Subject: Position servo for our robot kits

Hello,

We sell classroom kits for small robot arms and steering gear, and we need a standard-size hobby servo for them: one shaft that turns to a commanded angle and holds it, delivered with a horn. We expect to buy 300,000 a year and can pay 4 euros each, packed.

At 6 V it should give 0.59 N m stalled, turn 60 degrees in 0.16 s unloaded, and cover 180 degrees. The rods are 1.2 mm wire, hooked into the horn about 8 mm from the shaft's axis, and may pull from any side. A steady pull of 2.5 kg there has to be held for as long as a lesson lasts. Pupils will stall it, and that must not ruin it.

Our controller supplies 4.8 to 7.2 V, at most 1.5 A per servo, and sends 0.5 to 2.5 ms pulses at 50 Hz. The plug is the usual three-way 2.54 mm socket with plus in the middle.

The servo goes into our sheet frames from below, horn first, through an opening of 41.3 x 20.6 mm. Four M4 screws hold it, on a rectangle of 49.6 x 10 mm. The shaft stands on the long centre line, 10.2 mm from the middle of the rectangle, and the lead leaves at the end nearer the shaft. We have 32 mm of room below the sheet's underside and 19 mm above it. Arms carry servos at their far joints, so please stay under 45 g.

Users also fit their own horns, so the shaft needs the common 25-tooth spline, 5.9 mm across, and must take a 2.6 mm thread-forming screw. Pack that screw loose, as they choose the horn's angle themselves.

The kits live in classrooms: dust and hair, but no water.

Regards,
Purchasing, robot kits

# The design

**What a stalled rod does to the servo**

The load case is a stall with the rod square to its lever; near a linkage's dead centre the pull can be higher. Shaft and bearings aren't sized for that yet: the buyer has to be asked how near the rods come to it. I put the horn's holes, 1.3 mm wide for the 1.2 mm wire, 7.3 and 8.1 mm from the axis; at the nearer ones 0.59 N m becomes 0.59 / 0.0073 = 81 N, in any direction across the shaft. The steady 2.5 kg is 24.5 N x 8.1 mm = 0.2 N m, a third of stall. The speed asked is 375 degrees per second.

The frame fixes the plan: about 41 x 20 mm, with the shaft 10.2 mm off centre. The body is 40.8 x 20.1 mm, and the horn, 20.4 mm across, also has to pass the opening.

**A motor that fits between the screws**

Four case screws stand in the corners. A can of 17 mm diameter leaves about 0.35 mm to each side wall. A catalogue brushed motor of 17 x 18 mm gives 3.2 mN m stalled at 6 V and 1.1 A, or about 2.9 behind lead and bridge, and runs at 16,500 rpm. A brushless motor would need three driven phases and commutation, which the 4 euros don't favour.

A ratio of 257 turns this into 2.9 x 257 x 0.8 = 596 mN m, taking 80% efficiency, and 16,500 / 257 = 64 rpm, or 60 degrees in 0.16 s.

The motor could stand under the output, but the angle sensor belongs there too. Stacked, they would reach about 36 mm below the sheet. I put the motor beside the sensor, at the end away from the lead.

**Four stages folded onto two pins**

Three equal stages would need 6.4 to 1 each: a 10-tooth pinion with a 64-tooth wheel. At the last stage's module of 0.55 that wheel is 35 mm across, and there are 17.6 mm between the walls. At module 0.27 it just fits, but its teeth carry 0.59 N m / 8.64 mm = 68 N, and the root stress becomes 68 / (4.7 x 0.27 x 0.4) = 134 MPa, too much for a moulded gear. So there are four stages: 9:51, 11:52, 10:32 and 10:30.

Laid out in a line, their centre distances add up to 38.9 mm, while the output's axis is only 29.4 mm from the far inside wall. I fold the train. Gears 1 and 3 share a middle pin, and gear 2 turns on an outer pin. That pin falls 0.45 mm from the motor's axis, so it stands on a small tower over the motor pinion, and gear 2 is shaped like a hat to cover the tower. Gears that pass over each other have a nominal gap of at least 0.5 mm.

**Which plastic carries which tooth**

Cut metal gears would stand more abuse, but four of them, three with two rows of teeth, would eat much of the price. Moulded gears set the materials by load:

- Last mesh: 0.59 N m / 8.25 mm = 71.5 N. Over a 4.7 mm face, with a form factor of 0.4, the root sees 71.5 / (4.7 x 0.55 x 0.4) = 69 MPa. Acetal yields at about 65, so gear 3 is glass-filled nylon, which breaks at about 100 when moist, and the output gear glass-filled PBT, at about 130.
- Third mesh: 0.59 N m / 3 / 7.2 mm is 27 N, or about 28 with friction. On a 3 mm face that gives about 52 MPa. Gear 2, as long as it has no clutch and stays cool, can be acetal, and so can gear 1, at about 40 MPa.
- The motor pinion has only 0.36 mm between bore and tooth root and is pressed on its shaft. It is hobbed brass; plastic would relax there and let go.

The two loaded stages have stub teeth at 25 degrees, for broad roots.

The middle pin takes 71.5 + 28 N, about 100 N, from gear 3. Held only in the deck, a 1.5 mm pin would see over 2,000 MPa. With its tip steadied in the top cover it sees about 600, which a hardened needle roller, yielding above 1,500, stands.

**Keeping the shaft upright**

A rod lying on the horn's face pulls 9.8 mm above the middle of the upper bearing. The two bearings are 15.5 mm apart, centre to centre; a collar on the roof lets the upper one sit high. At worst the upper bearing (6 x 10 x 2.5) carries 132 N from the rod and 40 N from the teeth, and the lower (5 x 9 x 3) 89 N. Plain bushes would be cheaper, but would wear under this load and let the horn tilt.

The output shaft is 6.6 mm thick, because gear 3's wheel passes it with 0.2 mm to spare. At the foot of the spline, bending gives 39 MPa and torsion 21 MPa, together 53 against the 130 of PBT-GF30. The notch there and repeated pulls aren't in that sum and have to be worked out.

**Measuring at the horn**

An encoder on the motor would need homing and would not see the gears' play. A 5 kilohm potentiometer under the deck, in line with the output, reads the shaft directly. Its flats enter a ribbed socket in the output gear. It covers 220 degrees; a lug on the gear meets ribs in the cover at 96 degrees to each side, 6 beyond the commanded travel.

A small board under the potentiometer carries a microcontroller, a 3.3 V regulator and a four-transistor bridge. Above 6 V it shortens its pulses. Otherwise stall torque would rise by a fifth at 7.2 V and put gear 2 at about 62 MPa, next to its yield.

**A case in three layers**

A case split upright would cut both bearing seats in half. I split it level, at 3 and 23.1 mm. The middle case carries motor, pins and lower bearing on a sunken deck. The top cover carries the upper bearing and the mounting flanges, so most of the rod's pull goes straight into the frame. The bottom cover traps the board. All three are PA6-GF30, with walls of about 1.05 mm.

Four 2 x 28 mm thread-forming screws run from below into the top cover, with about 6 mm of thread there. A fitted spigot with eight small ribs centres the cover, since the gear centres depend on it.

**What 300,000 a year asks of the shapes**

Case parts, gears and horn are injection moulded, with 0.5 degrees of draft on most case walls. Bearing seats have crush ribs in place of machining. Gear bores are 1.55 mm on 1.5 mm pins and are used as moulded. The gears have three gates each, sunk in dimples or set on a free journal end, so that they fill evenly. The grommet is moulded rubber. Motor, potentiometer, bearings, pins, screws and plug are bought.

**Lead and assembly**

The three cores are soldered into the board and leave through the grommet in the lower seam. Two short wires go to the motor, and none crosses a moving joint.

Lower bearing and pins are pressed into the middle case. The motor with its pinion goes in from below, its screws from above. Gear 1, gear 2, output gear and gear 3 follow in that order, because each wheel covers an earlier one. After the top cover, the servo is turned over for potentiometer, lead, board, grommet and bottom cover. Last comes the horn. For service the same four screws release both covers, so it should be opened upside down.

**Check against the brief**

- Stall torque 0.59 N m: 0.596 calculated, with no real margin on a guessed efficiency. The new winding has to bring one; to be tested.
- 60 degrees in 0.16 s: missed. It takes 0.156 s at the motor's free speed, before any drag of gears and grease. The 0.004 s left is too little for that drag and the run-up, so the motor needs a winding with fewer turns. How many, and whether that also covers the run-up, has to be worked out against the 1.5 A and the strength of the teeth, and then tested.
- 180 degrees: met, with 6 to spare at each end.
- 2.5 kg steady: teeth and shaft are fine, at a third of their stall stresses, 23 MPa at most. The motor turns about 0.37² x 5.5 = 0.75 W into heat, and I expect the horn to droop by about 2 degrees; both to be tested over a lesson.
- Stalling: missed. While cool, the teeth stand a steady stall by calculation; at 70 °C acetal yields at about 45 MPa, below gear 2's 52. The motor then turns 6 x 1.1 = 6.6 W into heat, and how long it survives that is to be tested. Held on, a stall would burn out the motor and could make the case hot enough to hurt. Within a time set by that test, and before gear 2 gets that warm, the microcontroller must cut the pulses to what the steady 2.5 kg needs, about 0.75 W. There is no clutch, so a blow on the horn or a dead stop from full speed can still strip teeth. Gear 2 needs a slipping clutch between wheel and pinion that lets go above stall torque but before a tooth yields; its room and price have to be worked out. Acetal would let it slip at no more than 65 / 52 = 1.25 times stall, too narrow for a friction clutch's scatter, so the pinion must then be glass-filled PBT.
- Supply and current: 4.8 to 7.2 V, met. With the present winding it draws 1.1 A at stall, but a sudden reversal would draw more for a moment: (6 + 6) / 5.5 = 2.2 A. So the microcontroller must brake the motor by shorting it through the bridge before driving it back; to be tested against the 1.5 A. Ratings hold at 6 V; below that, torque and speed fall.
- Pulses and control: to be tested, with a mass on the horn to look for hunting.
- Plug, spline, hole for the horn screw, hole pattern and shaft position: met, with plus in the middle, 25 teeth on 5.9 mm, a 2.2 mm pilot, and 4.5 mm holes on 49.6 x 10 mm, the shaft 10.2 mm off centre. The 2.6 x 8 mm screw itself is packed loose.
- Opening: met by the body, with 0.25 mm each side, but not surely by the horn. That is tightest, with 0.1 mm each side, and the swelling of PA6 in moist air takes about 0.06 mm of that, before any moulding tolerance. The horn must become slightly smaller.
- Room: 28.8 mm below the sheet and 16.6 above, met.
- Mass: about 40 g by estimate; to be weighed with the full lead.
- Dust: lips at both seams and the grommet, but a gap of about 0.27 mm stays open round the shaft, above a bearing without shields; to be tested. If dust gets in, a shielded bearing or a seal is needed. It isn't watertight.
- 4 euros: not costed; that has to be done before release, clutch included. Moulded gears, as-moulded bores, crush ribs and the brushed motor serve it.

Other weak spots: gear 1 has only 0.62 mm of plastic under its pinion's roots. I expect about 1.2 degrees of play at the horn, to be measured. The upper bearing's 172 N must be checked against its supplier's static rating.

Not yet in the model below:

- Clutch with its PBT pinion, new winding, smaller horn, and the microcontroller's stall cut-back and braking: these hold up its release.

design.py (build123d, millimetres) builds the pieces and their assembly, and ends with product, the parts list, where each made piece names the folder of its shop programs. Its other words: bodies: what moves as one, the first standing still; joins: how the copies of a body hold; joints: a tree, each at 0 in the pose drawn; couples: gears, screws, belts and cables; cables: drawn only; order: each copy with the way it comes from, and how far; show: about six seconds of the product at work; yearly: how many are made in a year; spec: the ratings, loads, sizes and flows of such a product; drives: what moves each axis; tools: tool points with their payload. Part 1 of 2:

FILE: design.py
"""Standard-size hobby servo: two ball bearings, four plastic spur stages, round horn.

x runs across the case, y along it toward the lead, z up from the bottom face.
Case parts and gears keep their heights in the servo; gears turn about their own z axis.
"""
import math
from collections import namedtuple

from build123d import *


# Case
LENGTH, WIDTH, HEIGHT = 40.8, 20.1, 38
LOWER_SEAM, UPPER_SEAM = 3, 23.1
CORNER_R, COVER_CORNER_R, FOOT_R = 1.3, 2, 0.8
DRAFT = 0.5
SLOPE = math.tan(math.radians(DRAFT))
TAPER = (UPPER_SEAM - LOWER_SEAM) * SLOPE  # each wall of the middle case leans in by this much
WALL, ROOF_WALL, FLOOR = 1.05, 1.1, 1.1
LIP, LIP_HIGH, LIP_PLAY, LIP_ANGLE = 0.65, 0.8, 0.1, 5  # dust lips at both seams
REBATE, SPIGOT_PLAY = 0.15, 0.03  # the upper lip is a fitted spigot in a rebate of the top cover
SEAM_BREAK = 0.15  # edge of the bottom cover at its seam
LEAD_IN, BLEND = 0.3, 0.4  # chamfer of seats, radius of inside corners

# Top cover
ROOF, ROOF_EDGE_R = 36.1, 0.7
KNEE_Y, KNEE_R, SHOULDER_ANGLE = -2.8, 30, 14
BROW_Y, BROW_R, BROW_ANGLE = 17.9, 1.2, 57
FACET = [(9.8, 15.2, ROOF), (8, BROW_Y, ROOF), (9.8, 19, 33.3)]  # bevel on the two corners beside the horn
RELIEF = 0.3  # of the label's rim and the raised panel
PAD_WIDTH, PAD_FROM, PAD_TO = 17.4, -13.9, -1.6
PAD_FOOT_Z, PAD_FOOT_FROM, PAD_FLARE = 32.4, -16.2, 0.2
PAD_ROOM = (-15.4, -13.1, 2.8)  # y of its foot, its ceiling's start and its end
LABEL_WIDTH, LABEL_FROM, LABEL_TO = 15.2, -12.4, -2.7
DIMPLE_Y, DIMPLE_D, DIMPLE_STEP_D, PIP_D = -5.1, 2.8, 1.8, 0.9
MARKS, MARK_D = [(-6.2, -11.4), (6.8, -8.6)], 1.1
DISH_D, DISH_DEEP = 3.6, 0.08  # over the middle pin
PANEL_FROM, PANEL_TO, PANEL_NOTCH_R = 0.2, 17.5, 3
COLLAR_D, SHAFT_HOLE_D = 13, 6.5
FLANGE_SPAN, FLANGE_WIDTH, FLANGE_R = 54.6, 19.4, 1.3
FLANGE_Z, FLANGE_THICK = 26.2, 2.6
PARTING_STEP_Y = 17.8  # beyond it the parting line lies under the flanges
MOUNT_PITCH, MOUNT_D, THROAT, THROAT_R = (10, 49.6), 4.5, 2.9, 0.35  # standard-size servo mounting pattern

# Axes, all on the centre plane
OUTPUT_Y = 10.2
OUTPUT_RANGE, STOP_ANGLE = 90, 96  # to each side of mid travel

# Gear train
Stage = namedtuple("Stage", "module pinion wheel shift pressure_angle addendum")  # shift: + on the pinion, - on the wheel
STAGE_1 = Stage(0.3, 9, 51, 0.4, 20, 1)  # the finest hob is module 0.3
STAGE_2 = Stage(0.3, 11, 52, 0.35, 20, 0.95)
STAGE_3 = Stage(0.45, 10, 32, 0.3, 25, 0.9)  # the two loaded stages have stub teeth with broad roots
STAGE_4 = Stage(0.55, 10, 30, 0.3, 25, 0.9)
BACKLASH, TIP_CLEARANCE = 0.05, 0.25  # of a pair: in mm, in modules
TIP_ROOM = 0.25  # between a wheel and the case


def centres(stage):
    return stage.module * (stage.pinion + stage.wheel) / 2


def ratio(stage):
    return stage.wheel / stage.pinion


def pinion_tip(stage):
    return stage.module * (stage.pinion / 2 + stage.addendum + stage.shift)


def wheel_tip(stage):
    return stage.module * (stage.wheel / 2 + stage.addendum - stage.shift)


MIDDLE_Y = OUTPUT_Y - centres(STAGE_4)
OUTER_Y = MIDDLE_Y - centres(STAGE_3)
MOTOR_Y = MIDDLE_Y - centres(STAGE_1)

# Heights of the teeth: 0.5 lies between gears that pass over each other
MOTOR_PINION_Z, MOTOR_PINION_BREAK = (21.8, 23.6), 0.25
WHEEL_1_Z, PINION_1_TOP = (22.1, 23.1), 25.8
WHEEL_2_Z, PINION_2_Z = (23.6, 25.3), (30.5, 34)
WHEEL_3_Z = (31, 34)
WHEEL_4_Z = (25, 30.5)
CROWN_D, CROWN_TOP, HOLLOW_D, HOLLOW_TOP, HUB_2_D, THRUST_D = 10, 29.4, 7.8, 28.3, 5.9, 2.8  # the hat of gear 2
WELL_3_D, HUB_3_D, RIM_3_D, WEB_3_TOP = 4.2, 7.6, 10.4, 32.7
GEAR_PLAY, END_PLAY = 0.25, 0.2  # end play of the compound gears; of the output shaft and the board

# Gear pins: pressed into the deck until their tips stand at PIN_TOP, so that their length tolerance goes downward
PIN_D, MIDDLE_PIN, OUTER_PIN, PIN_TOP = 1.5, 14.8, 9.8, 35.3
GEAR_BORE = 1.55  # a running fit on the pins as moulded, on ground core pins
PIN_PRESS, PIN_SOCKET, PIN_BOSS_D = 0.015, 1.52, 3.6  # tight in the deck, sliding in the cover
OUTER_SEAT_Z, SOCKET_TOP = 25.2, 35.45

# Pin gates: each breaks off below the face that carries it
GEAR_GATES, GEAR_GATE_D, CASE_GATE_D, GATE_SINK = 3, 0.7, 1.1, 0.2
GATE_1_R, GATE_2_R, GATE_3_R, OUTPUT_GATE_R = 2.7, 5, 2.95, 1.87
CASE_GATE_AT = (0, OUTER_Y - 2.3)

# Middle case
DECK_Z, DECK_WALL = (20.4, 21.7), 1.1  # the pads under the deck, its top
TOWER_D, TOWER_TOP = 7, 27.8
PINION_ROOM_D, PINION_ROOM_TOP = 4.2, 24
WHEEL_1_ROOM_R = 8.05
RIB, PARTITION_TIE = 1, 5.5
SPIGOT_RIB_YS, SPIGOT_RIB_X = (-3, 13), 3  # ribs that centre the top cover: on the sides, on the ends

# Bearings: bore, outside, width
UPPER_BEARING, UPPER_BEARING_Z = (6, 10, 2.5), 34.5  # MR106
LOWER_BEARING = (5, 9, 3)  # MR95ZZ
LOWER_BEARING_Z = DECK_Z[1] - LOWER_BEARING[2]
SEAT_PLAY, RING_RELIEF = 0.04, 0.15
CRUSH_RIBS, CRUSH_D = 4, 0.5  # ribs in seats and on journals
PRESSED, PUSHED = 0.1, 0.04  # interference across the ribs: for the press, for a push by hand

# Output gear
SHAFT_D, SHAFT_TOP = 6.6, 42.4
NECK_D, NECK_TOP, JOURNAL_Z = 5.7, 23.7, 19.3  # the neck passes gear 1
SPLINE_TEETH, SPLINE_D, SPLINE_ROOT_D, SPLINE_Z = 25, 5.9, 5.3, 38.7  # 25T servo spline
HORN_PILOT_D, HORN_PILOT_DEEP, HORN_FUNNEL = 2.2, 8.5, 2.2  # for a 2.6 thread-forming horn screw
WEB_Z, RIM_D = (27, 28.8), 12
SOCKET_D, SLOT_Z, SLOT_RAMP = 2.7, (25.5, 32.3), 1.2  # for the potentiometer's shaft
LUG_WIDTH, LUG_R, LUG_TOP = 2.4, 7, 33.2
STOP_R, STOP_THICK = 5.2, 1.8

# Horn
HORN_D, HORN_Z, HORN_EDGE_R, HORN_ANGLE = 20.4, (42.4, 44.9), 0.4, 56.5
HORN_ROW, HORN_PITCH, HORN_HOLE_D, HORN_HOLE_R = 7.3, 3.5, 1.3, 0.15
RING_D, RING_HIGH, RECESS_D, RECESS_Z, HORN_BORE = 7.8, 0.5, 6.3, 43.2, 3.2
RING_RIBS, RING_RIB_R, RING_RIB_THICK = 8, 4.5, 0.5
HUB_D, HUB_Z, SPLINE_PRESS, SPLINE_DRAFT = 8.8, SPLINE_Z, 0.02, 0.6

# Motor
MOTOR_D, MOTOR_LONG, MOTOR_SHAFT_D = 17, 18, 1.5
MOTOR_NOSE_D, MOTOR_NOSE, MOTOR_TAIL = 5, 1.2, 0.9
MOTOR_SCREW_PITCH, MOTOR_TAG_PITCH, MOTOR_TAG = 11, 10, (0.3, 1.6, 1.1)
MOTOR_BACK = DECK_Z[0] - MOTOR_LONG
MOTOR_PLAY = 0.03  # round its nose
PINION_BORE = 1.48

# Potentiometer
POT_D, POT_HIGH, POT_BUSH_D, POT_BUSH = 13, 5, 4, 1.1
POT_SHAFT_D, POT_FLATS, POT_FLATS_FROM, POT_SHAFT = 2.5, 1.6, 6.3, 11.1
POT_TAB, POT_LEG_Y, POT_LEG_PITCH, POT_LEG_D = 1.6, 15.4, 2.54, 0.7
POT_SCREW_R, POT_SCREW_ANGLE, POT_RIBS = 8.4, -60, 3
POT_PLAY = 0.15  # round its bush: it finds the output's axis by its shaft before it is clamped
POT_PROUD = 0.1  # its back stands out of the pocket, so that the screw's head clamps it
POT_Z = LOWER_BEARING_Z - POT_BUSH
POT_BACK = POT_Z - POT_HIGH
POT_SCREW_AT = (POT_SCREW_R * math.cos(math.radians(POT_SCREW_ANGLE)), OUTPUT_Y + POT_SCREW_R * math.sin(math.radians(POT_SCREW_ANGLE)))

# Screws
SCREW_PITCH, BOSS_R = (14.7, 35.8), 2
SCREW_D, PILOT_D, CLEAR_D, THREAD_PITCH = 2, 1.7, 2.2, 0.6
CASE_SCREW, CASE_HEAD, HEAD_SEAT_D, HEAD_SEAT_Z = 28, (3.2, 1.2), 3.5, 1.4
PILOT_TOPS = (30.8, 33.4)  # the bosses are cored up to the roof: motor end, lead end
POT_SCREW, POT_HEAD = 5, (6, 1.3)
MOTOR_SCREW_D, MOTOR_SCREW, MOTOR_HEAD = 1.6, 3, (3.2, 1.3)
SCREW_PLACES = [(sx * SCREW_PITCH[0] / 2, sy * SCREW_PITCH[1] / 2) for sx in (-1, 1) for sy in (-1, 1)]

# Board
BOARD_Z, BOARD_THICK, BOARD_WIDTH, BOARD_FROM, BOARD_TO = 9, 1, 17.5, -0.9, 19
BOARD_NOTCH_R = 2.4
POST_X, POST_YS, POST_D = 7.6, (1.2, 13.2), 1.9
LEAD_PAD_Y, LEAD_PAD_PITCH = 12.4, 2
MOTOR_PAD_Y = 1

# Lead, grommet and plug
CORE_D, LEAD_Z = 1.7, 3.2
WIRE_D = 0.9  # motor wires
NECK, GROMMET_FLANGE, GROMMET_TIP = (7, 3.4), (8.6, 4.2), (6.8, 3.4)  # width, height
GROMMET_INSIDE, GROMMET_NOSE, LEAD_WEB = 1, 4, 0.8
SQUEEZE = 0.17  # case and bottom cover press the grommet's neck in by this much all round, onto the lead
PLUG, PLUG_PITCH, PLUG_AT = (7.9, 14, 2.7), 2.54, (10, 80, 0)
CONTACT, CONTACT_Y = (1.8, 11), 2

BOTTOM = (Align.CENTER, Align.CENTER, Align.MIN)


def post(at, z0, z1, d0, d1=None, mode=Mode.ADD):
    """A round boss or hole on the upright through at: d0 across at z0, d1 at z1."""
    with Locations((*at, min(z0, z1))):
        if d1 is None:
            Cylinder(d0 / 2, abs(z1 - z0), align=BOTTOM, mode=mode)
        else:
            low, high = (d0, d1) if z0 < z1 else (d1, d0)
            Cone(low / 2, high / 2, abs(z1 - z0), align=BOTTOM, mode=mode)


def drafted(d, high):
    """The diameter that d has grown to over that height of draft."""
    return d + 2 * high * SLOPE


def hole(at, mouth, floor, d, lead_in=LEAD_IN, tapered=False):
    """A cored hole, d across at its floor, with a lead-in at its mouth."""
    wide = drafted(d, abs(floor - mouth)) if tapered else d
    post(at, mouth, floor, wide, d if tapered else None, Mode.SUBTRACT)
    post(at, mouth, mouth + math.copysign(lead_in + 0.1, floor - mouth), wide + 2 * lead_in, wide - 0.2, Mode.SUBTRACT)


def crush_rib(mouth, floor, ramp=LEAD_IN):
    """A half-sunk round rib that starts with a ramp."""
    step = math.copysign(ramp, floor - mouth)
    with BuildPart() as rib:
        post((0, 0), mouth + step, floor, CRUSH_D)
        post((0, 0), mouth + step, mouth, CRUSH_D, CRUSH_D / 2)
    return rib.part


def crush_ribs(at, mouth, floor, d, way, tight):
    """Ribs that grip a ring of diameter d, in its seat (way 1) or on its journal (-1), behind the lead-in."""
    rib = crush_rib(mouth + math.copysign(1.1 * LEAD_IN, floor - mouth), floor)
    with Locations(at):
        with PolarLocations((d + way * (CRUSH_D - tight)) / 2, CRUSH_RIBS, 180 / CRUSH_RIBS):
            add(rib)


def gate_ring(r):
    """The places of a gear's gates, evenly round its axis."""
    return [polar(r, 2 * math.pi * k / GEAR_GATES) for k in range(GEAR_GATES)]


def gate_dimples(places, z, way, d):
    """Dimples in a face at z that looks up (1) or down (-1), each with what is left of its gate."""
    floor = z - way * GATE_SINK
    for at in places:
        post(at, z, floor, d + 0.8, d + 0.6, Mode.SUBTRACT)
        post(at, floor, (z + floor) / 2, d)


def prism(plan, high, angle=DRAFT):
    """A flat plan extruded up (or down) by high; its walls lean in by angle, or out if that is negative."""
    with BuildPart() as block:
        extrude(plan, high, dir=(0, 0, 1))
        walls = block.faces().filter_by(lambda f: abs(f.normal_at().Z) < 0.5)
        draft(walls, Plane(plan.faces()[0].center(), z_dir=(0, 0, high)), angle)
    return block.part


def rings(builder, *places):
    """The circular edges at the given (height, diameter) places."""
    return builder.edges().filter_by(GeomType.CIRCLE).filter_by(lambda e: any(abs(e.arc_center.Z - z) < 0.01 and abs(2 * e.radius - d) < 0.3 for z, d in places))


def half_section(points):
    """A half section (radius, z), to be revolved about z."""
    with BuildSketch(Plane.XZ) as section:
        with BuildLine():
            Polyline(points, close=True)
        make_face()
    return section.sketch


def outline(z, inset, radius):
    """The case's plan at height z, inset from its full size."""
    with BuildSketch(Plane.XY.offset(z)) as plan:
        RectangleRounded(WIDTH - 2 * inset, LENGTH - 2 * inset, radius)
    return plan.sketch


def bay(z, inset, boss_r):
    """The room inside the case at height z: its plan less the four screw bosses."""
    with BuildSketch(Plane.XY.offset(z)) as plan:
        Rectangle(WIDTH - 2 * inset, LENGTH - 2 * inset)
        with Locations([(x + math.copysign(boss_r, x), y + math.copysign(boss_r, y)) for x, y in SCREW_PLACES]):
            RectangleRounded(4 * boss_r, 4 * boss_r, boss_r, mode=Mode.SUBTRACT)
    return plan.sketch


def roof_line(drop):
    """The top cover from the side, drop below its skin: sloping shoulder, flat roof, brow."""
    shoulder, brow, end = math.radians(SHOULDER_ANGLE), math.radians(BROW_ANGLE), LENGTH / 2 + 1
    knee_y, brow_y, top = KNEE_Y + drop * math.tan(shoulder / 2), BROW_Y - drop * math.tan(brow / 2), ROOF - drop
    with BuildSketch(Plane.YZ) as side:
        with BuildLine():
            Polyline((-end, 0), (end, 0), (end, top - (end - brow_y) * math.tan(brow)), (brow_y, top), (knee_y, top), (-end, top - (end + knee_y) * math.tan(shoulder)), close=True)
        make_face()
        fillet(side.vertices().group_by(Axis.Y)[-1].sort_by(Axis.X)[0], KNEE_R - drop)
        fillet(side.vertices().group_by(Axis.Y)[-1].sort_by(Axis.X)[-1], BROW_R)
    return side.sketch


def pad_plan(z, width, y0, y1, radius):
    with BuildSketch(Plane.XY.offset(z)) as plan:
        with Locations((0, (y0 + y1) / 2)):
            RectangleRounded(width, y1 - y0, radius)
    return plan.sketch


def polar(r, a):
    return (r * math.cos(a), r * math.sin(a))


def teeth(z, stage, count, shift, first):
    """Involute spur teeth with full-round roots at height z; the first tooth points at the angle first."""
    module, alpha, step = stage.module, math.radians(stage.pressure_angle), 2 * math.pi / count
    pitch_r = module * count / 2
    base_r, tip_r, root_r = pitch_r * math.cos(alpha), pitch_r + module * (stage.addendum + shift), pitch_r - module * (stage.addendum + TIP_CLEARANCE - shift)

    def roll(r):
        return math.acos(min(base_r / r, 1))

    def half_angle(r):
        return (math.pi / 2 + 2 * shift * math.tan(alpha) - BACKLASH / module / 2) / count + math.tan(alpha) - alpha - math.tan(roll(r)) + roll(r)

    def round_root(r):
        """The radius down to which an arc reaches that is tangent to both flanks of a gap at r."""
        gap = step / 2 - half_angle(r)
        return r * (math.cos(roll(r)) - math.sin(gap)) / math.cos(roll(r) + gap)

    foot_r = min((root_r + module * k / 200 for k in range(200)), key=lambda r: abs(round_root(r) - root_r))
    start_r = base_r if base_r > foot_r + module / 20 else foot_r
    radii = [start_r + (tip_r - start_r) * (k / 4) ** 1.5 for k in range(5)]
    foot, land = half_angle(start_r), half_angle(tip_r)
    edges = []
    for k in range(count):
        a = math.radians(first) + k * step
        for side in (-1, 1):
            edges.append(Edge.make_spline([Vector(polar(r, a + side * half_angle(r))) for r in radii]))
            if start_r > foot_r:
                edges.append(Edge.make_line(polar(foot_r, a + side * foot), polar(start_r, a + side * foot)))
        edges.append(Edge.make_three_point_arc(polar(tip_r, a - land), polar(tip_r, a), polar(tip_r, a + land)))
        edges.append(Edge.make_three_point_arc(polar(foot_r, a + foot), polar(root_r, a + step / 2), polar(foot_r, a + step - foot)))
    return Pos(0, 0, z) * Face(Wire(edges))


def cut_pinion(stage, z0, z1, toward):
    """The stage's pinion, with a tooth pointing at its wheel."""
    extrude(teeth(z0, stage, stage.pinion, stage.shift, toward), z1 - z0, dir=(0, 0, 1))


def cut_wheel(stage, z0, z1, toward):
    """The stage's wheel, with a gap facing its pinion."""
    extrude(teeth(z0, stage, stage.wheel, -stage.shift, toward + 180 / stage.wheel), z1 - z0, dir=(0, 0, 1))


def break_tips(stage, z, way, size=LEAD_IN):
    """Chamfers the pinion's tooth tips at its free end z, which faces up (1) or down (-1), to slide into mesh."""
    tip, edge = pinion_tip(stage) + 0.05, size + 0.05
    revolve(half_section([(tip - edge, z), (tip, z), (tip, z - way * edge)]), Axis.Z, mode=Mode.SUBTRACT)


def spline(z, under=0.0, turn=0.0):
    """The 25T servo spline at height z, smaller on its diameters by under."""
    step = 2 * math.pi / SPLINE_TEETH
    corners = [(SPLINE_ROOT_D, -0.38), (SPLINE_D, -0.12), (SPLINE_D, 0.12), (SPLINE_ROOT_D, 0.38)]
    with BuildSketch(Plane.XY.offset(z)) as section:
        Polygon(*[polar((d - under) / 2, math.radians(turn) + (k + part) * step) for k in range(SPLINE_TEETH) for d, part in corners], align=None)
    return section.sketch


def lead_section(y, size, radius):
    """A rounded section across the lead at y."""
    with BuildSketch(Plane.XZ.offset(-y)) as section:
        with Locations((0, LEAD_Z)):
            RectangleRounded(*size, radius)
    return section.sketch


def lead_slot(y):
    """The section of the flat lead at y: three cores and the web between them."""
    with BuildSketch(Plane.XZ.offset(-y)) as section:
        with Locations((0, LEAD_Z)):
            Rectangle(2 * CORE_D, LEAD_WEB)
            with GridLocations(CORE_D, 0, 3, 1):
                Circle(CORE_D / 2)
    return section.sketch


def cover_room(grow=0.0):
    """The hollow of the top cover: the gear bay and the room under the label pad."""
    with BuildPart() as room:
        add(prism(bay(UPPER_SEAM, TAPER + WALL - grow, BOSS_R - grow), ROOF - UPPER_SEAM))
        extrude(roof_line(ROOF_WALL - grow), WIDTH, both=True, mode=Mode.INTERSECT)
        width, (foot, start, end) = PAD_WIDTH - 2 * (ROOF_WALL - grow), PAD_ROOM
        loft([pad_plan(PAD_FOOT_Z - ROOF_WALL, width + PAD_FLARE, foot - grow, end + PAD_FLARE, 0.5), pad_plan(ROOF - ROOF_WALL + grow, width, start - grow, end, 0.5)])
    return room.part


def make_top_cover():
    flange_top, top, ceiling, output = FLANGE_Z + FLANGE_THICK, ROOF + RELIEF, ROOF - ROOF_WALL, (0, OUTPUT_Y)
    stop_z = WHEEL_3_Z[0]
    with BuildPart() as flanges:
        with BuildSketch(Plane.XY.offset(FLANGE_Z)) as plan:
            RectangleRounded(FLANGE_WIDTH, FLANGE_SPAN, FLANGE_R)
            with GridLocations(*MOUNT_PITCH, 2, 2):
                Circle(MOUNT_D / 2, mode=Mode.SUBTRACT)
            with GridLocations(MOUNT_PITCH[0], FLANGE_SPAN, 2, 2):
                Rectangle(THROAT, MOUNT_D, mode=Mode.SUBTRACT)
            fillet(plan.vertices().filter_by(lambda v: abs(abs(abs(v.X) - MOUNT_PITCH[0] / 2) - THROAT / 2) < 0.01), THROAT_R)
        extrude(amount=FLANGE_THICK)
        fillet(flanges.edges().group_by(Axis.Z)[-1], 0.25)
    with BuildPart() as pad:
        loft([pad_plan(PAD_FOOT_Z, PAD_WIDTH + 2 * PAD_FLARE, PAD_FOOT_FROM, PAD_TO + PAD_FLARE, 0.8), pad_plan(top, PAD_WIDTH, PAD_FROM, PAD_TO, 0.8)])
        fillet(pad.edges().group_by(Axis.Z)[-1], 0.3)
    with BuildPart() as panel:
        with BuildSketch(Plane.XY.offset(ROOF - RELIEF)) as plan:
            with Locations((0, (PANEL_FROM + PANEL_TO) / 2)):
                RectangleRounded(PAD_WIDTH, PANEL_TO - PANEL_FROM, 0.5)
            with Locations((0, MIDDLE_Y)):
                Circle(PANEL_NOTCH_R, mode=Mode.SUBTRACT)
            fillet(plan.vertices().filter_by_position(Axis.X, -PANEL_NOTCH_R, PANEL_NOTCH_R), 0.5)
        extrude(amount=2 * RELIEF)
        fillet(panel.edges().group_by(Axis.Z)[-1], 0.2)
    with BuildPart() as collar:
        post(output, ROOF, HEIGHT, COLLAR_D, COLLAR_D - 0.2)
        fillet(collar.edges().group_by(Axis.Z)[-1], 0.4)
    with BuildPart() as dish:  # it ends at the label pad
        post((0, MIDDLE_Y), ROOF, ROOF - DISH_DEEP, DISH_D, DISH_D - 0.5)
        split(bisect_by=Plane.XZ.offset(-PAD_TO - RELIEF - 0.1), keep=Keep.BOTTOM)
    with BuildPart() as set_back:  # under the flanges the end walls and their corners take their draft from the other mould half
        with Locations([(0, side * LENGTH / 2, UPPER_SEAM) for side in (-1, 1)]):
            Box(WIDTH, LENGTH - 2 * PARTING_STEP_Y, FLANGE_Z - UPPER_SEAM, align=BOTTOM)
        add(prism(outline(FLANGE_Z, TAPER + 0.06, COVER_CORNER_R + 0.2), UPPER_SEAM - FLANGE_Z), mode=Mode.SUBTRACT)
    with BuildPart() as cover:
        # skin
        add(prism(outline(UPPER_SEAM, TAPER, COVER_CORNER_R), HEIGHT - UPPER_SEAM))
        extrude(roof_line(0), WIDTH, both=True, mode=Mode.INTERSECT)
        roof = cover.faces().filter_by(lambda f: f.normal_at().Z > 0.3)
        walls = cover.faces().filter_by(lambda f: abs(f.normal_at().Z) < 0.1)
        fillet([e for e in roof.edges() if e in walls.edges()], ROOF_EDGE_R)
        add(pad.part)
        fillet(cover.edges(Select.NEW), RELIEF)
        add(flanges.part)
        fillet(cover.edges(Select.NEW).filter_by(Plane.XY).group_by(Axis.Z)[-1], RELIEF)
        add(panel.part)
        for side in (-1, 1):
            a, b, c = (Vector(side * x, y, z) for x, y, z in FACET)
            with BuildSketch(Plane(origin=(a + b + c) / 3, z_dir=(c - a).cross(b - a) * side)):
                Circle(5)
            extrude(amount=2, mode=Mode.SUBTRACT)
        add(collar.part)
        fillet(rings(cover, (top, COLLAR_D)), BLEND / 2)
        add(set_back.part, mode=Mode.SUBTRACT)
        # label recess with its ringed dimple and two marks, and the dish in the panel's notch
        extrude(pad_plan(ROOF, LABEL_WIDTH, LABEL_FROM, LABEL_TO, 0.3), 2 * RELIEF, mode=Mode.SUBTRACT)
        fillet(cover.edges(Select.NEW).group_by(Axis.Z)[-1], 0.15)
        post((0, DIMPLE_Y), ROOF, ROOF - 0.1, DIMPLE_D, DIMPLE_D - 0.3, Mode.SUBTRACT)
        post((0, DIMPLE_Y), ROOF - 0.1, ROOF - 0.25, DIMPLE_STEP_D, DIMPLE_STEP_D - 0.3, Mode.SUBTRACT)
        post((0, DIMPLE_Y), ROOF - 0.25, ROOF - 0.05, PIP_D, PIP_D - 0.3)
        for at in MARKS:
            post(at, ROOF, ROOF - 0.15, MARK_D, MARK_D - 0.4, Mode.SUBTRACT)
        add(dish.part, mode=Mode.SUBTRACT)
        # gear bay, eased round the output wheel, and the rebate for the case's spigot
        add(cover_room(), mode=Mode.SUBTRACT)
        wheel_room = 2 * (wheel_tip(STAGE_4) + TIP_ROOM)
        post(output, UPPER_SEAM, stop_z, drafted(wheel_room, stop_z - UPPER_SEAM), wheel_room, Mode.SUBTRACT)
        add(prism(bay(UPPER_SEAM, TAPER + WALL - REBATE, BOSS_R - REBATE), LIP_HIGH + END_PLAY), mode=Mode.SUBTRACT)
        # seat of the upper bearing: its shoulder stops the outer ring only
        seat_top = UPPER_BEARING_Z + UPPER_BEARING[2]
        post(output, UPPER_BEARING_Z, ceiling + 0.5, UPPER_BEARING[1] + 2 * ROOF_WALL)
        hole(output, UPPER_BEARING_Z, seat_top, UPPER_BEARING[1] + SEAT_PLAY)
        crush_ribs(output, UPPER_BEARING_Z, seat_top, UPPER_BEARING[1], 1, PRESSED)
        post(output, seat_top, seat_top + RING_RELIEF, UPPER_BEARING[1] - 1.4, mode=Mode.SUBTRACT)
        post(output, seat_top, HEIGHT, SHAFT_HOLE_D, mode=Mode.SUBTRACT)
        # sockets of the gear pins; the middle one reaches down into gear 3
        for y, thrust_z in ((MIDDLE_Y, WEB_3_TOP), (OUTER_Y, PINION_2_Z[1])):
            post((0, y), thrust_z + GEAR_PLAY, ceiling + 0.5, PIN_BOSS_D)
            hole((0, y), thrust_z + GEAR_PLAY, SOCKET_TOP, PIN_SOCKET, 0.15)
        # ribs that stop the output gear's lug
        for side in (-1, 1):
            with BuildSketch(Plane.XY.offset(stop_z), mode=Mode.PRIVATE) as stop:
                with Locations(Location((0, OUTPUT_Y), 90 + side * STOP_ANGLE)):
                    with Locations((STOP_R, side * (LUG_WIDTH + STOP_THICK) / 2)):
                        Rectangle(WIDTH / 2 - 0.6 - STOP_R, STOP_THICK, align=(Align.MIN, Align.CENTER))
            add(prism(stop.sketch, ceiling + 0.2 - stop_z, -DRAFT))
        # pilot holes of the case screws
        for at in SCREW_PLACES:
            hole(at, UPPER_SEAM, PILOT_TOPS[at[1] > 0], PILOT_D - 0.1, 0.2, tapered=True)
    return cover.part


def case_room(grow=0.0):
    """The hollow of the middle case, under the deck."""
    return prism(bay(LOWER_SEAM, WALL - grow, BOSS_R - grow), DECK_Z[1] - DECK_WALL + grow - LOWER_SEAM)


def make_middle_case():
    under, deck = DECK_Z
    output, middle, outer, motor = (0, OUTPUT_Y), (0, MIDDLE_Y), (0, OUTER_Y), (0, MOTOR_Y)
    ceiling, ledge_z = deck - DECK_WALL, BOARD_Z + BOARD_THICK
    lip_inset, lip_boss_r, lip_top = TAPER + WALL - REBATE + SPIGOT_PLAY, BOSS_R - REBATE + SPIGOT_PLAY, UPPER_SEAM + LIP_HIGH
    pocket_z = POT_BACK + POT_PROUD
    with BuildPart() as room:
        add(case_room())
        fillet(room.edges().group_by(Axis.Z)[-1], BLEND)
    with BuildPart() as tower:  # carries the outer pin over the motor pinion; gear 1 drops past its hollow side
        post(outer, deck, TOWER_TOP, TOWER_D, TOWER_D - 0.2)
        post(middle, deck, TOWER_TOP, 2 * WHEEL_1_ROOM_R, 2 * WHEEL_1_ROOM_R + 0.1, Mode.SUBTRACT)
    with BuildPart() as ribs:
        # wall between motor and board, tied to both sides
        with BuildSketch(Plane.XY.offset(ledge_z), mode=Mode.PRIVATE) as partition:
            with Locations(motor):
                Circle(MOTOR_D / 2 + 0.25 + RIB)
            with Locations((0, MOTOR_Y + PARTITION_TIE)):
                Rectangle(WIDTH, WIDTH, align=(Align.CENTER, Align.MIN), mode=Mode.INTERSECT)
                Rectangle(WIDTH - WALL - TAPER, RIB, align=(Align.CENTER, Align.MIN))
            with Locations(motor):
                Circle(MOTOR_D / 2 + 0.25, mode=Mode.SUBTRACT)
        add(prism(partition.sketch, ceiling - ledge_z, -1.2 * DRAFT))
        # pocket of the potentiometer, with a slot for its tab and the boss of its screw
        post(output, pocket_z, ceiling, POT_D + 0.3 + 2 * RIB, POT_D + 0.5 + 2 * RIB)
        post(POT_SCREW_AT, pocket_z, ceiling, 2 * SCREW_D, 2 * SCREW_D + 0.2)
        post(output, pocket_z, ceiling, POT_D + 0.4, POT_D + 0.25, Mode.SUBTRACT)
        with BuildSketch(Plane.XY.offset(POT_BACK), mode=Mode.PRIVATE) as slot:
            with Locations((0, OUTPUT_Y + POT_D / 2)):
                Rectangle(POT_TAB + 0.2, 4 * RIB)
        add(prism(slot.sketch, POT_HIGH), mode=Mode.SUBTRACT)
        # cup of the lower bearing, tied to the pocket by ribs; the potentiometer's face lies on both
        cup_d = LOWER_BEARING[1] + 2 * DECK_WALL
        post(output, POT_Z, ceiling, cup_d, cup_d + 0.1)
        with BuildSketch(Plane.XY.offset(POT_Z)):
            with Locations(output):
                with PolarLocations(POT_D / 2 - RIB / 4, POT_RIBS, POT_SCREW_ANGLE):
                    Rectangle(2 * RIB, RIB)
        extrude(amount=ceiling - POT_Z)
        # pads for the motor's face and the middle pin
        with BuildSketch(Plane.XY.offset(under)):
            with Locations(motor):
                SlotCenterToCenter(MOTOR_SCREW_PITCH, MOTOR_HEAD[0] + RIB)
                Circle(MOTOR_NOSE_D / 2 + 1.5)
            with Locations(middle):
                Circle(PIN_BOSS_D / 2)
        extrude(amount=ceiling - under)
        # ledges of the board
        with BuildSketch(Plane.XY.offset(ledge_z), mode=Mode.PRIVATE) as ledge:
            Rectangle(2, RIB)
        with Locations([(side * (POST_X + 0.8), y) for side in (-1, 1) for y in POST_YS]):
            add(prism(ledge.sketch, ceiling - ledge_z, -DRAFT))
    with BuildPart() as case:
        add(prism(outline(LOWER_SEAM, 0, CORNER_R), UPPER_SEAM - LOWER_SEAM))
        # spigot of the upper seam with the ribs that centre the top cover, and the sunken gear deck
        add(prism(bay(UPPER_SEAM, lip_inset, lip_boss_r), LIP_HIGH, LIP_ANGLE))
        rib, rib_inset = crush_rib(lip_top, UPPER_SEAM), lip_inset - SPIGOT_PLAY + (CRUSH_D - PUSHED) / 2
        with Locations([(side * (WIDTH / 2 - rib_inset), y) for side in (-1, 1) for y in SPIGOT_RIB_YS]):
            add(rib)
        with GridLocations(2 * SPIGOT_RIB_X, LENGTH - 2 * rib_inset, 2, 2):
            add(rib)
        extrude(bay(deck, lip_inset + LIP, lip_boss_r + LIP), lip_top - deck, mode=Mode.SUBTRACT)
        post(outer, deck, lip_top, 2 * (wheel_tip(STAGE_2) + TIP_ROOM), mode=Mode.SUBTRACT)
        add(room.part, mode=Mode.SUBTRACT)
        add([tower.part, ribs.part])
        gate_dimples([CASE_GATE_AT], TOWER_TOP, 1, CASE_GATE_D)
        # seats of the gear pins, deeper than the longest pin
        post(middle, deck, WHEEL_1_Z[0], PIN_BOSS_D)
        hole(middle, WHEEL_1_Z[0], under, PIN_D - PIN_PRESS, 0.1)
        hole(outer, TOWER_TOP, OUTER_SEAT_Z, PIN_D - PIN_PRESS, 0.1)
        # motor: nose, pinion and two screws
        hole(motor, under, deck, MOTOR_NOSE_D + MOTOR_PLAY)
        post(motor, under, PINION_ROOM_TOP, PINION_ROOM_D + 0.2, PINION_ROOM_D, Mode.SUBTRACT)
        for side in (-1, 1):
            post((side * MOTOR_SCREW_PITCH / 2, MOTOR_Y), under, deck, MOTOR_SCREW_D + 0.2, mode=Mode.SUBTRACT)
        # seat of the lower bearing: its shoulder stops the outer ring only
        hole(output, deck, LOWER_BEARING_Z, LOWER_BEARING[1] + SEAT_PLAY)
        crush_ribs(output, deck, LOWER_BEARING_Z, LOWER_BEARING[1], 1, PRESSED)
        post(output, LOWER_BEARING_Z, LOWER_BEARING_Z - RING_RELIEF, LOWER_BEARING[1] - 1.4, mode=Mode.SUBTRACT)
        # potentiometer: bush and screw
        hole(output, POT_Z, LOWER_BEARING_Z, POT_BUSH_D + POT_PLAY)
        hole(POT_SCREW_AT, pocket_z, ceiling, PILOT_D - 0.1, 0.2, tapered=True)
        # screw channels, cored from both ends
        for at in SCREW_PLACES:
            for mouth in (LOWER_SEAM, UPPER_SEAM):
                hole(at, mouth, (LOWER_SEAM + UPPER_SEAM) / 2, CLEAR_D, 0.15, tapered=True)
        # notch for the grommet
        extrude(lead_section(LENGTH / 2 + 1, NECK, 0.8), WALL + 2, mode=Mode.SUBTRACT)
    return case.part


def make_bottom_cover():
    lip_inset, lip_top = WALL + LIP_PLAY, LOWER_SEAM + LIP_HIGH
    with BuildPart() as lip:  # it gives way to the motor
        add(prism(bay(LOWER_SEAM, lip_inset, BOSS_R + LIP_PLAY), LIP_HIGH, LIP_ANGLE))
        with Locations((0, -LENGTH / 4, LOWER_SEAM)):
            Box(WIDTH - 2 * (lip_inset + LIP), LENGTH / 2, LIP_HIGH, align=BOTTOM, mode=Mode.SUBTRACT)
        with Locations((0, MOTOR_Y, LOWER_SEAM)):
            Box(WIDTH, MOTOR_D / 2, LIP_HIGH, align=BOTTOM, mode=Mode.SUBTRACT)
    with BuildPart() as tray:
        extrude(bay(FLOOR, lip_inset + LIP, BOSS_R + LIP_PLAY + LIP), lip_top - FLOOR)
        fillet(tray.edges().group_by(Axis.Z)[0], BLEND)
    with BuildPart() as cover:
        add(prism(outline(LOWER_SEAM, 0, CORNER_R), -LOWER_SEAM, 2 * DRAFT))
        fillet(cover.edges().group_by(Axis.Z)[0], FOOT_R)
        chamfer(cover.edges().group_by(Axis.Z)[-1], SEAM_BREAK)
        add(lip.part)
        # tray, with room for the motor's end and the grommet's flange
        add(tray.part, mode=Mode.SUBTRACT)
        post((0, MOTOR_Y), MOTOR_BACK - 0.3, lip_top, MOTOR_D + 0.4, mode=Mode.SUBTRACT)
        with Locations((0, LENGTH / 2 - WALL, FLOOR)):
            Box(GROMMET_FLANGE[0] + 0.2, 2 * GROMMET_INSIDE, lip_top, align=(Align.CENTER, Align.MAX, Align.MIN), mode=Mode.SUBTRACT)
        extrude(lead_section(LENGTH / 2 + 1, NECK, 0.8), WALL + 2, mode=Mode.SUBTRACT)
        # posts that trap the board under its ledges
        for side in (-1, 1):
            for y in POST_YS:
                post((side * POST_X, y), FLOOR, BOARD_Z - END_PLAY, POST_D + 0.1, POST_D - 0.2)
        # sunk seats of the case screws
        for at in SCREW_PLACES:
            post(at, 0, HEAD_SEAT_Z, HEAD_SEAT_D, mode=Mode.SUBTRACT)
            post(at, HEAD_SEAT_Z, LOWER_SEAM, CLEAR_D, mode=Mode.SUBTRACT)
    return cover.part


def make_motor_pinion():
    long = MOTOR_PINION_Z[1] - MOTOR_PINION_Z[0]
    with BuildPart() as pinion:
        cut_pinion(STAGE_1, 0, long, 0)
        break_tips(STAGE_1, long, 1, MOTOR_PINION_BREAK)
        post((0, 0), 0, long, PINION_BORE, mode=Mode.SUBTRACT)
    return pinion.part


def make_gear_1():
    with BuildPart() as gear:
        cut_wheel(STAGE_1, *WHEEL_1_Z, -90)
        cut_pinion(STAGE_2, WHEEL_1_Z[1], PINION_1_TOP, -90)
        break_tips(STAGE_2, PINION_1_TOP, 1)
        hole((0, 0), WHEEL_1_Z[0], PINION_1_TOP, GEAR_BORE, 0.15)
        gate_dimples(gate_ring(GATE_1_R), WHEEL_1_Z[0], -1, GEAR_GATE_D)
    return gear.part


def make_gear_2():
    with BuildPart() as gear:
        cut_wheel(STAGE_2, *WHEEL_2_Z, 90)
        post((0, 0), WHEEL_2_Z[1], CROWN_TOP, CROWN_D, CROWN_D - 0.2)
        post((0, 0), CROWN_TOP, PINION_2_Z[0], HUB_2_D + 0.1, HUB_2_D)
        cut_pinion(STAGE_3, *PINION_2_Z, 90)
        break_tips(STAGE_3, PINION_2_Z[1], 1)
        # the crown is hollow over the tower, and a small boss bears on the tower's top
        post((0, 0), WHEEL_2_Z[0], HOLLOW_TOP, HOLLOW_D + 0.2, HOLLOW_D, Mode.SUBTRACT)
        post((0, 0), TOWER_TOP, CROWN_TOP, THRUST_D)
        fillet(rings(gear, (WHEEL_2_Z[1], CROWN_D), (CROWN_TOP, CROWN_D), (CROWN_TOP, HUB_2_D), (HOLLOW_TOP, HOLLOW_D)), BLEND)
        hole((0, 0), TOWER_TOP, PINION_2_Z[1], GEAR_BORE, 0.15)
        gate_dimples(gate_ring(GATE_2_R), WHEEL_2_Z[0], -1, GEAR_GATE_D)
    return gear.part


def make_gear_3():
    hub, rim, top = HUB_3_D / 2, RIM_3_D / 2, WHEEL_3_Z[1]
    with BuildPart() as gear:
        cut_wheel(STAGE_3, *WHEEL_3_Z, -90)
        cut_pinion(STAGE_4, PINION_1_TOP, WHEEL_3_Z[0], 90)
        break_tips(STAGE_4, PINION_1_TOP, -1)
        # the wheel is cored to a web between hub and rim, and the hub to a well for the cover's socket
        revolve(half_section([(hub, top), (hub + 0.1, WEB_3_TOP), (rim - 0.1, WEB_3_TOP), (rim, top)]), Axis.Z, mode=Mode.SUBTRACT)
        fillet(rings(gear, (WEB_3_TOP, HUB_3_D), (WEB_3_TOP, RIM_3_D)), BLEND)
        post((0, 0), WEB_3_TOP, top, WELL_3_D, WELL_3_D + 0.1, Mode.SUBTRACT)
        fillet(rings(gear, (WEB_3_TOP, WELL_3_D)), BLEND / 2)
        hole((0, 0), PINION_1_TOP, WEB_3_TOP, GEAR_BORE, 0.15)
        gate_dimples(gate_ring(GATE_3_R), top, 1, GEAR_GATE_D)
    return gear.part


def make_output_gear():
    axis, low, high = (0, 0), *WHEEL_4_Z
    lower_shoulder, upper_shoulder = DECK_Z[1], UPPER_BEARING_Z - END_PLAY
    with BuildPart() as shaft_end:
        add(prism(spline(SPLINE_Z), SHAFT_TOP - SPLINE_Z, SPLINE_DRAFT))
        revolve(half_section([(SPLINE_D / 2 - 0.4, SHAFT_TOP), (SPLINE_D / 2 + 0.1, SHAFT_TOP), (SPLINE_D / 2 + 0.1, SHAFT_TOP - 0.5)]), Axis.Z, mode=Mode.SUBTRACT)
    with BuildPart() as cheek:  # one side of the slot for the potentiometer's shaft: a ramp that turns its flat into line, and two ribs that bear on it
        face, back = (POT_FLATS + SEAT_PLAY) / 2 + 0.03, SOCKET_D / 2 + 0.1
        with BuildSketch(Plane.XZ):
            Polygon((back, SLOT_Z[0] - SLOT_RAMP), (back, SLOT_Z[1]), (face, SLOT_Z[1]), (face, SLOT_Z[0]), align=None)
        extrude(amount=back, both=True)
        rib = crush_rib(SLOT_Z[0] + LEAD_IN, SLOT_Z[1])
        with Locations([((POT_FLATS + CRUSH_D - PRESSED) / 2, side * POT_SHAFT_D / 4) for side in (-1, 1)]):
            add(rib)
    with BuildPart() as gear:
        # wheel, cored from both sides
        cut_wheel(STAGE_4, low, high, -90)
        post(axis, WEB_Z[1], high, RIM_D - 0.2, RIM_D, Mode.SUBTRACT)
        post(axis, low, WEB_Z[0], RIM_D + 0.1, RIM_D, Mode.SUBTRACT)
        # shaft above the wheel: shoulder, journal of the upper bearing, spline
        post(axis, WEB_Z[1], upper_shoulder, SHAFT_D + 0.1, SHAFT_D)
        post(axis, upper_shoulder, SPLINE_Z, UPPER_BEARING[0] - SEAT_PLAY)
        crush_ribs(axis, UPPER_BEARING_Z + UPPER_BEARING[2] + 2 * LEAD_IN, upper_shoulder, UPPER_BEARING[0], -1, PUSHED)
        add(shaft_end.part)
        post(axis, SHAFT_TOP, SHAFT_TOP - HORN_PILOT_DEEP, HORN_PILOT_D + 0.1, HORN_PILOT_D - 0.1, Mode.SUBTRACT)
        post(axis, SHAFT_TOP, SHAFT_TOP - HORN_FUNNEL, HORN_BORE + 0.1, HORN_PILOT_D, Mode.SUBTRACT)
        # shaft under the wheel: neck, shoulder, journal of the lower bearing
        post(axis, low, WEB_Z[0], SHAFT_D, SHAFT_D + 0.1)
        post(axis, NECK_TOP, low, NECK_D + 0.05, SHAFT_D)
        post(axis, lower_shoulder, NECK_TOP, NECK_D, NECK_D + 0.05)
        post(axis, JOURNAL_Z, lower_shoulder, LOWER_BEARING[0] - SEAT_PLAY)
        chamfer(gear.edges().group_by(Axis.Z)[0], 0.2)
        crush_ribs(axis, JOURNAL_Z, lower_shoulder, LOWER_BEARING[0], -1, PUSHED)
        fillet(rings(gear, *[(z, d) for z in WEB_Z for d in (RIM_D, SHAFT_D)]), BLEND)
        # stop lug, toward the lead at mid travel
        with BuildSketch(Plane.XY.offset(WEB_Z[1]), mode=Mode.PRIVATE) as lug:
            Rectangle(LUG_WIDTH, LUG_R, align=(Align.CENTER, Align.MIN))
        add(prism(lug.sketch, LUG_TOP - WEB_Z[1]))
        # socket for the potentiometer's shaft: it grips the flats without lost motion, and leaves the shaft free along them
        post(axis, JOURNAL_Z, SLOT_Z[1], SOCKET_D + 0.1, SOCKET_D - 0.05, Mode.SUBTRACT)
        with PolarLocations(0, 2):
            add(cheek.part)
    return gear.part


def make_horn():
    low, high = HORN_Z
    with BuildPart() as ring:
        post((0, 0), high - RING_HIGH, high + RING_HIGH, RING_D + 0.6, RING_D - 0.2)
        fillet(ring.edges().group_by(Axis.Z)[-1], 0.2)
    with BuildPart() as rib:
        with BuildSketch(Plane.XZ):
            Polygon((RECESS_D / 2, high), (RING_RIB_R, high), (RING_RIB_R - 0.1, high + 0.2), (RING_D / 2 - 0.4, high + RING_HIGH - 0.03), (RECESS_D / 2, high + RING_HIGH - 0.03), align=None)
        extrude(amount=RING_RIB_THICK / 2, both=True)
    with BuildPart() as horn:
        post((0, 0), low, high, HORN_D, HORN_D - 0.1)
        fillet(horn.edges().group_by(Axis.Z)[-1], HORN_EDGE_R)
        add(ring.part)
        with PolarLocations(0, RING_RIBS):
            add(rib.part)
        post((0, 0), RECESS_Z, high + RING_HIGH, RECESS_D - 0.1, RECESS_D + 0.1, Mode.SUBTRACT)
        # four rows of three linkage holes
        with BuildSketch(Plane.XY.offset(low)):
            with PolarLocations(HORN_ROW, 4):
                with GridLocations(0, HORN_PITCH, 1, 3):
                    Circle(HORN_HOLE_D / 2)
        extrude(amount=high - low, mode=Mode.SUBTRACT)
        fillet(rings(horn, (high, HORN_HOLE_D)), HORN_HOLE_R)
        # hub with the 25T servo spline
        post((0, 0), HUB_Z, low, HUB_D - 0.2, HUB_D)
        fillet(rings(horn, (low, HUB_D), (RECESS_Z, RECESS_D)), BLEND)
        add(prism(spline(SPLINE_Z, SPLINE_PRESS, -HORN_ANGLE), SHAFT_TOP - SPLINE_Z, SPLINE_DRAFT), mode=Mode.SUBTRACT)
        post((0, 0), HUB_Z, HUB_Z + 0.5, SPLINE_D + 0.2, SPLINE_ROOT_D - 0.2, Mode.SUBTRACT)
        post((0, 0), SHAFT_TOP, RECESS_Z, HORN_BORE, mode=Mode.SUBTRACT)
        fillet(rings(horn, (RECESS_Z, HORN_BORE)), HORN_HOLE_R)
    return horn.part


def make_grommet():
    end = LENGTH / 2
    with BuildPart() as grommet:
        extrude(lead_section(end - WALL - 0.02, GROMMET_FLANGE, 0.8), GROMMET_INSIDE)
        extrude(lead_section(end, [side + 2 * SQUEEZE for side in NECK], 0.8 + SQUEEZE), WALL + 0.5)
        loft([lead_section(end, GROMMET_FLANGE, 1.2), lead_section(end + GROMMET_NOSE, GROMMET_TIP, 1.2)])
        extrude(lead_slot(end), GROMMET_NOSE, both=True, mode=Mode.SUBTRACT)
    return grommet.part


def board_holes():
    """Centre and diameter of the board's holes: lead, potentiometer legs, motor wires."""
    return {"lead": [((k * LEAD_PAD_PITCH, LEAD_PAD_Y), 0.9) for k in (-1, 0, 1)],
            "pot": [((k * POT_LEG_PITCH, POT_LEG_Y), POT_LEG_D + 0.2) for k in (-1, 0, 1)],
            "motor": [((k * MOTOR_TAG_PITCH / 2, MOTOR_PAD_Y), 0.7) for k in (-1, 1)]}


def make_board():
    with BuildPart() as board:
        with BuildSketch() as plan:
            with Locations((0, (BOARD_FROM + BOARD_TO) / 2)):
                Rectangle(BOARD_WIDTH, BOARD_TO - BOARD_FROM)
            with Locations([(x + math.copysign(BOARD_NOTCH_R, x), y + BOARD_NOTCH_R) for x, y in SCREW_PLACES if y > 0]):
                RectangleRounded(4 * BOARD_NOTCH_R, 4 * BOARD_NOTCH_R, BOARD_NOTCH_R, mode=Mode.SUBTRACT)
            for at, d in sum(board_holes().values(), []):
                with Locations(at):
                    Circle(d / 2, mode=Mode.SUBTRACT)
        extrude(amount=BOARD_THICK)
    return board.part


# Bought parts

def make_motor():
    """Can, magnet and brush cap; the front face lies at z = 0."""
    r, nose, bore, back = MOTOR_D / 2, MOTOR_NOSE_D / 2, MOTOR_SHAFT_D / 2 + 0.02, -MOTOR_LONG
    with BuildPart() as motor:
        revolve(half_section([(bore, MOTOR_NOSE), (nose - 0.3, MOTOR_NOSE), (nose, MOTOR_NOSE - 0.3), (nose, 0), (r - 0.5, 0), (r, -0.5), (r, back + 0.3), (r - 0.3, back),
                              (nose, back), (nose - 0.5, back - MOTOR_TAIL), (0, back - MOTOR_TAIL), (0, back - 0.3), (bore, back - 0.3), (bore, back + 1.5), (r - 0.6, back + 1.5),
                              (r - 0.6, back + 5), (r - 2.4, back + 5), (r - 2.4, -3), (r - 0.6, -3), (r - 0.6, -1), (bore, -1)]), Axis.Z)
        for side in (-1, 1):
            post((side * MOTOR_SCREW_PITCH / 2, 0), -2, -0.5, MOTOR_SCREW_D + 1.2)
            post((side * MOTOR_SCREW_PITCH / 2, 0), -2, 0, MOTOR_SCREW_D, mode=Mode.SUBTRACT)
            with Locations((side * MOTOR_TAG_PITCH / 2, 0, back - MOTOR_TAG[2])):
                Box(*MOTOR_TAG, align=BOTTOM)
    return motor.part


def make_motor_rotor():
    """Shaft, three-pole armature and commutator."""
    r, back = MOTOR_D / 2 - 2.7, -MOTOR_LONG
    with BuildPart() as rotor:
        with BuildSketch(Plane.XY.offset(back + 6)):
            Circle(r)
            with PolarLocations(r, 3):
                Rectangle(r, 1.2, mode=Mode.SUBTRACT)
        extrude(amount=MOTOR_LONG - 9.5)
        post((0, 0), back + 1.6, back + 6, 3.2)
        post((0, 0), back + 6, -1.1, 3.2)
        post((0, 0), back - 0.2, MOTOR_PINION_Z[1] - DECK_Z[0], MOTOR_SHAFT_D)
        chamfer(rotor.edges().group_by(Axis.Z)[-1], 0.15)
    return rotor.part


def make_potentiometer():
    """Body, bush, locating tab and three long legs; the front face lies at z = 0."""
    r, bush, bore = POT_D / 2, POT_BUSH_D / 2, POT_SHAFT_D / 2 + 0.02
    with BuildPart() as pot:
        revolve(half_section([(bore, POT_BUSH), (bush, POT_BUSH), (bush, 0), (r - 0.2, 0), (r, -0.2), (r, -POT_HIGH), (0, -POT_HIGH),
                              (0, -3.4), (r - 1, -3.4), (r - 1, -1.2), (bore, -1.2)]), Axis.Z)
        with Locations((0, r, -POT_HIGH)):
            Box(POT_TAB, 1.8, 2.5, align=BOTTOM)
        for k in (-1, 0, 1):
            post((k * POT_LEG_PITCH, POT_LEG_Y - OUTPUT_Y), BOARD_Z - 1 - POT_Z, -POT_HIGH, POT_LEG_D)
    return pot.part


def make_potentiometer_shaft():
    """Flatted shaft and wiper disc."""
    with BuildPart() as shaft:
        post((0, 0), -3.3, -1.3, POT_D - 3)
        post((0, 0), -1.3, POT_FLATS_FROM, POT_SHAFT_D)
        with BuildSketch(Plane.XY.offset(POT_FLATS_FROM)):
            Circle(POT_SHAFT_D / 2)
            Rectangle(POT_FLATS, 2 * POT_SHAFT_D, mode=Mode.INTERSECT)
        extrude(amount=POT_SHAFT - POT_FLATS_FROM)
        chamfer(shaft.edges().group_by(Axis.Z)[-1], 0.2)
    return shaft.part

def inner_ring(bore, outside, width):
    r, land = bore / 2, bore / 2 + (outside - bore) / 8
    with BuildPart() as ring:
        revolve(half_section([(r + 0.1, 0), (land, 0), (land, width), (r + 0.1, width), (r, width - 0.1), (r, 0.1)]), Axis.Z)
    return ring.part


def outer_ring(bore, outside, width):
    """The outer ring; balls, cage and shields are one band on it."""
    r, land, gap = outside / 2, outside / 2 - (outside - bore) / 8 - 0.15, bore / 2 + (outside - bore) / 8 + 0.03
    with BuildPart() as ring:
        revolve(half_section([(gap, 0.15), (land, 0.15), (land, 0), (r - 0.1, 0), (r, 0.1), (r, width - 0.1), (r - 0.1, width), (land, width), (land, width - 0.15), (gap, width - 0.15)]), Axis.Z)
    return ring.part


def make_upper_inner_ring():
    return inner_ring(*UPPER_BEARING)


def make_upper_outer_ring():
    return outer_ring(*UPPER_BEARING)


def make_lower_inner_ring():
    return inner_ring(*LOWER_BEARING)


def make_lower_outer_ring():
    return outer_ring(*LOWER_BEARING)


def needle(length):
    with BuildPart() as pin:
        post((0, 0), 0, length, PIN_D)
        chamfer(pin.edges().filter_by(GeomType.CIRCLE), 0.15)
    return pin.part


def make_middle_pin():
    return needle(MIDDLE_PIN)


def make_outer_pin():
    return needle(OUTER_PIN)


def pan_screw(d, length, head_d, head_high):
    """A cross-recessed pan head screw; the head bears at z = 0."""
    with BuildPart() as screw:
        post((0, 0), 0, head_high, head_d)
        fillet(screw.edges().group_by(Axis.Z)[-1], head_high / 2)
        post((0, 0), -length, 0, d)
        chamfer(screw.edges().group_by(Axis.Z)[0], d / 8)
        with BuildSketch(Plane.XY.offset(head_high)):
            Rectangle(d, d / 4)
            Rectangle(d / 4, d)
        extrude(amount=-0.6 * head_high, mode=Mode.SUBTRACT)
    return screw.part


def make_case_screw():
    return pan_screw(SCREW_D, CASE_SCREW, *CASE_HEAD)


def make_potentiometer_screw():
    return pan_screw(SCREW_D, POT_SCREW, *POT_HEAD)


def make_motor_screw():
    return pan_screw(MOTOR_SCREW_D, MOTOR_SCREW, *MOTOR_HEAD)


def make_plug():
    """Housing of the JR three-way socket with its keying bevels; the lead enters at y = 0."""
    width, long, high = PLUG
    with BuildPart() as plug:
        Box(width, long, high, align=(Align.CENTER, Align.MIN, Align.MIN))
        chamfer(plug.edges().filter_by(Axis.Y).group_by(Axis.Z)[0], 0.6)
        with Locations([(k * PLUG_PITCH, 0, high / 2) for k in (-1, 0, 1)]):
            Box(CONTACT[0], CONTACT_Y + CONTACT[1], CONTACT[0], align=(Align.CENTER, Align.MIN, Align.CENTER), mode=Mode.SUBTRACT)
            Box(1, long, 1, align=(Align.CENTER, Align.MIN, Align.CENTER), mode=Mode.SUBTRACT)
        with Locations([(k * PLUG_PITCH, long / 2, high) for k in (-1, 0, 1)]):  # latch windows
            Box(1.4, 3, high - CONTACT[0], mode=Mode.SUBTRACT)
    return plug.part


def make_plug_contact():
    """Crimp barrel, neck, and the box that takes a 0.64 square pin."""
    side, long = CONTACT
    along_y = (Align.CENTER, Align.MIN, Align.CENTER)
    with BuildPart() as contact:
        Box(side, 2, side, align=along_y)
        Box(1, long / 2, 1, align=along_y)
        with Locations((0, long / 2, 0)):
            Box(side, long / 2, side, align=along_y)
        with Locations((0, long / 2 + 0.5, 0)):
            Box(0.64, long / 2, 0.64, align=along_y, mode=Mode.SUBTRACT)
    return contact.part


if __name__ == "__main__":
    case_screw, motor_screw, contact = make_case_screw(), make_motor_screw(), make_plug_contact()
    assembly = Compound(children=[
        Location() * make_middle_case(),  # Middle case-1
        Location() * make_top_cover(),  # Top cover-1
        Location() * make_bottom_cover(),  # Bottom cover-1
        *[Location((x, y, HEAD_SEAT_Z), (180, 0, 0)) * case_screw for x, y in SCREW_PLACES],  # Case screw
        Location((0, MOTOR_Y, DECK_Z[0])) * make_motor(),  # Motor-1
        Location((0, MOTOR_Y, DECK_Z[0])) * make_motor_rotor(),  # Motor rotor-1
        *[Location((side * MOTOR_SCREW_PITCH / 2, MOTOR_Y, DECK_Z[1])) * motor_screw for side in (-1, 1)],  # Motor screw
        Location((0, MOTOR_Y, MOTOR_PINION_Z[0]), 90) * make_motor_pinion(),  # Motor pinion-1
        Location((0, MIDDLE_Y, PIN_TOP - MIDDLE_PIN)) * make_middle_pin(),  # Middle pin-1
        Location((0, OUTER_Y, PIN_TOP - OUTER_PIN)) * make_outer_pin(),  # Outer pin-1
        Location((0, MIDDLE_Y, 0)) * make_gear_1(),  # Gear 1-1
        Location((0, OUTER_Y, 0)) * make_gear_2(),  # Gear 2-1
        Location((0, MIDDLE_Y, 0)) * make_gear_3(),  # Gear 3-1
        Location((0, OUTPUT_Y, 0)) * make_output_gear(),  # Output gear-1
        Location((0, OUTPUT_Y, LOWER_BEARING_Z)) * make_lower_inner_ring(),  # Lower inner ring-1
        Location((0, OUTPUT_Y, LOWER_BEARING_Z)) * make_lower_outer_ring(),  # Lower outer ring-1
        Location((0, OUTPUT_Y, UPPER_BEARING_Z)) * make_upper_inner_ring(),  # Upper inner ring-1
        Location((0, OUTPUT_Y, UPPER_BEARING_Z)) * make_upper_outer_ring(),  # Upper outer ring-1
        Location((0, OUTPUT_Y, 0), HORN_ANGLE) * make_horn(),  # Horn-1
        Location((0, OUTPUT_Y, POT_Z)) * make_potentiometer(),  # Potentiometer-1
        Location((0, OUTPUT_Y, POT_Z)) * make_potentiometer_shaft(),  # Potentiometer shaft-1
        Location((*POT_SCREW_AT, POT_BACK), (180, 0, 0)) * make_potentiometer_screw(),  # Potentiometer screw-1
        Location((0, 0, BOARD_Z)) * make_board(),  # Board-1
        Location() * make_grommet(),  # Grommet-1
        Location(PLUG_AT) * make_plug(),  # Plug-1
        *[Location(PLUG_AT) * Location((k * PLUG_PITCH, CONTACT_Y, PLUG[2] / 2)) * contact for k in (-1, 0, 1)],  # Plug contact
    ])

UP, DOWN, OUT, IN = [0, 0, 1], [0, 0, -1], [0, 1, 0], [0, -1, 0]
MOTOR = "brushed DC motor 17 x 18, 6 V 1.1 A stalled, 16500 rpm, 3.2 mNm"
SOCKET = "JR servo plug, three-way socket 2.54 mm with crimp contacts, 7.2 V 3 A"
POT = "servo potentiometer 13 mm, 5 kOhm linear, 220 deg"
OUTER_HOLE = polar(math.hypot(HORN_ROW, HORN_PITCH), math.radians(HORN_ANGLE) + math.atan2(HORN_PITCH, HORN_ROW))  # of the horn, from its axis
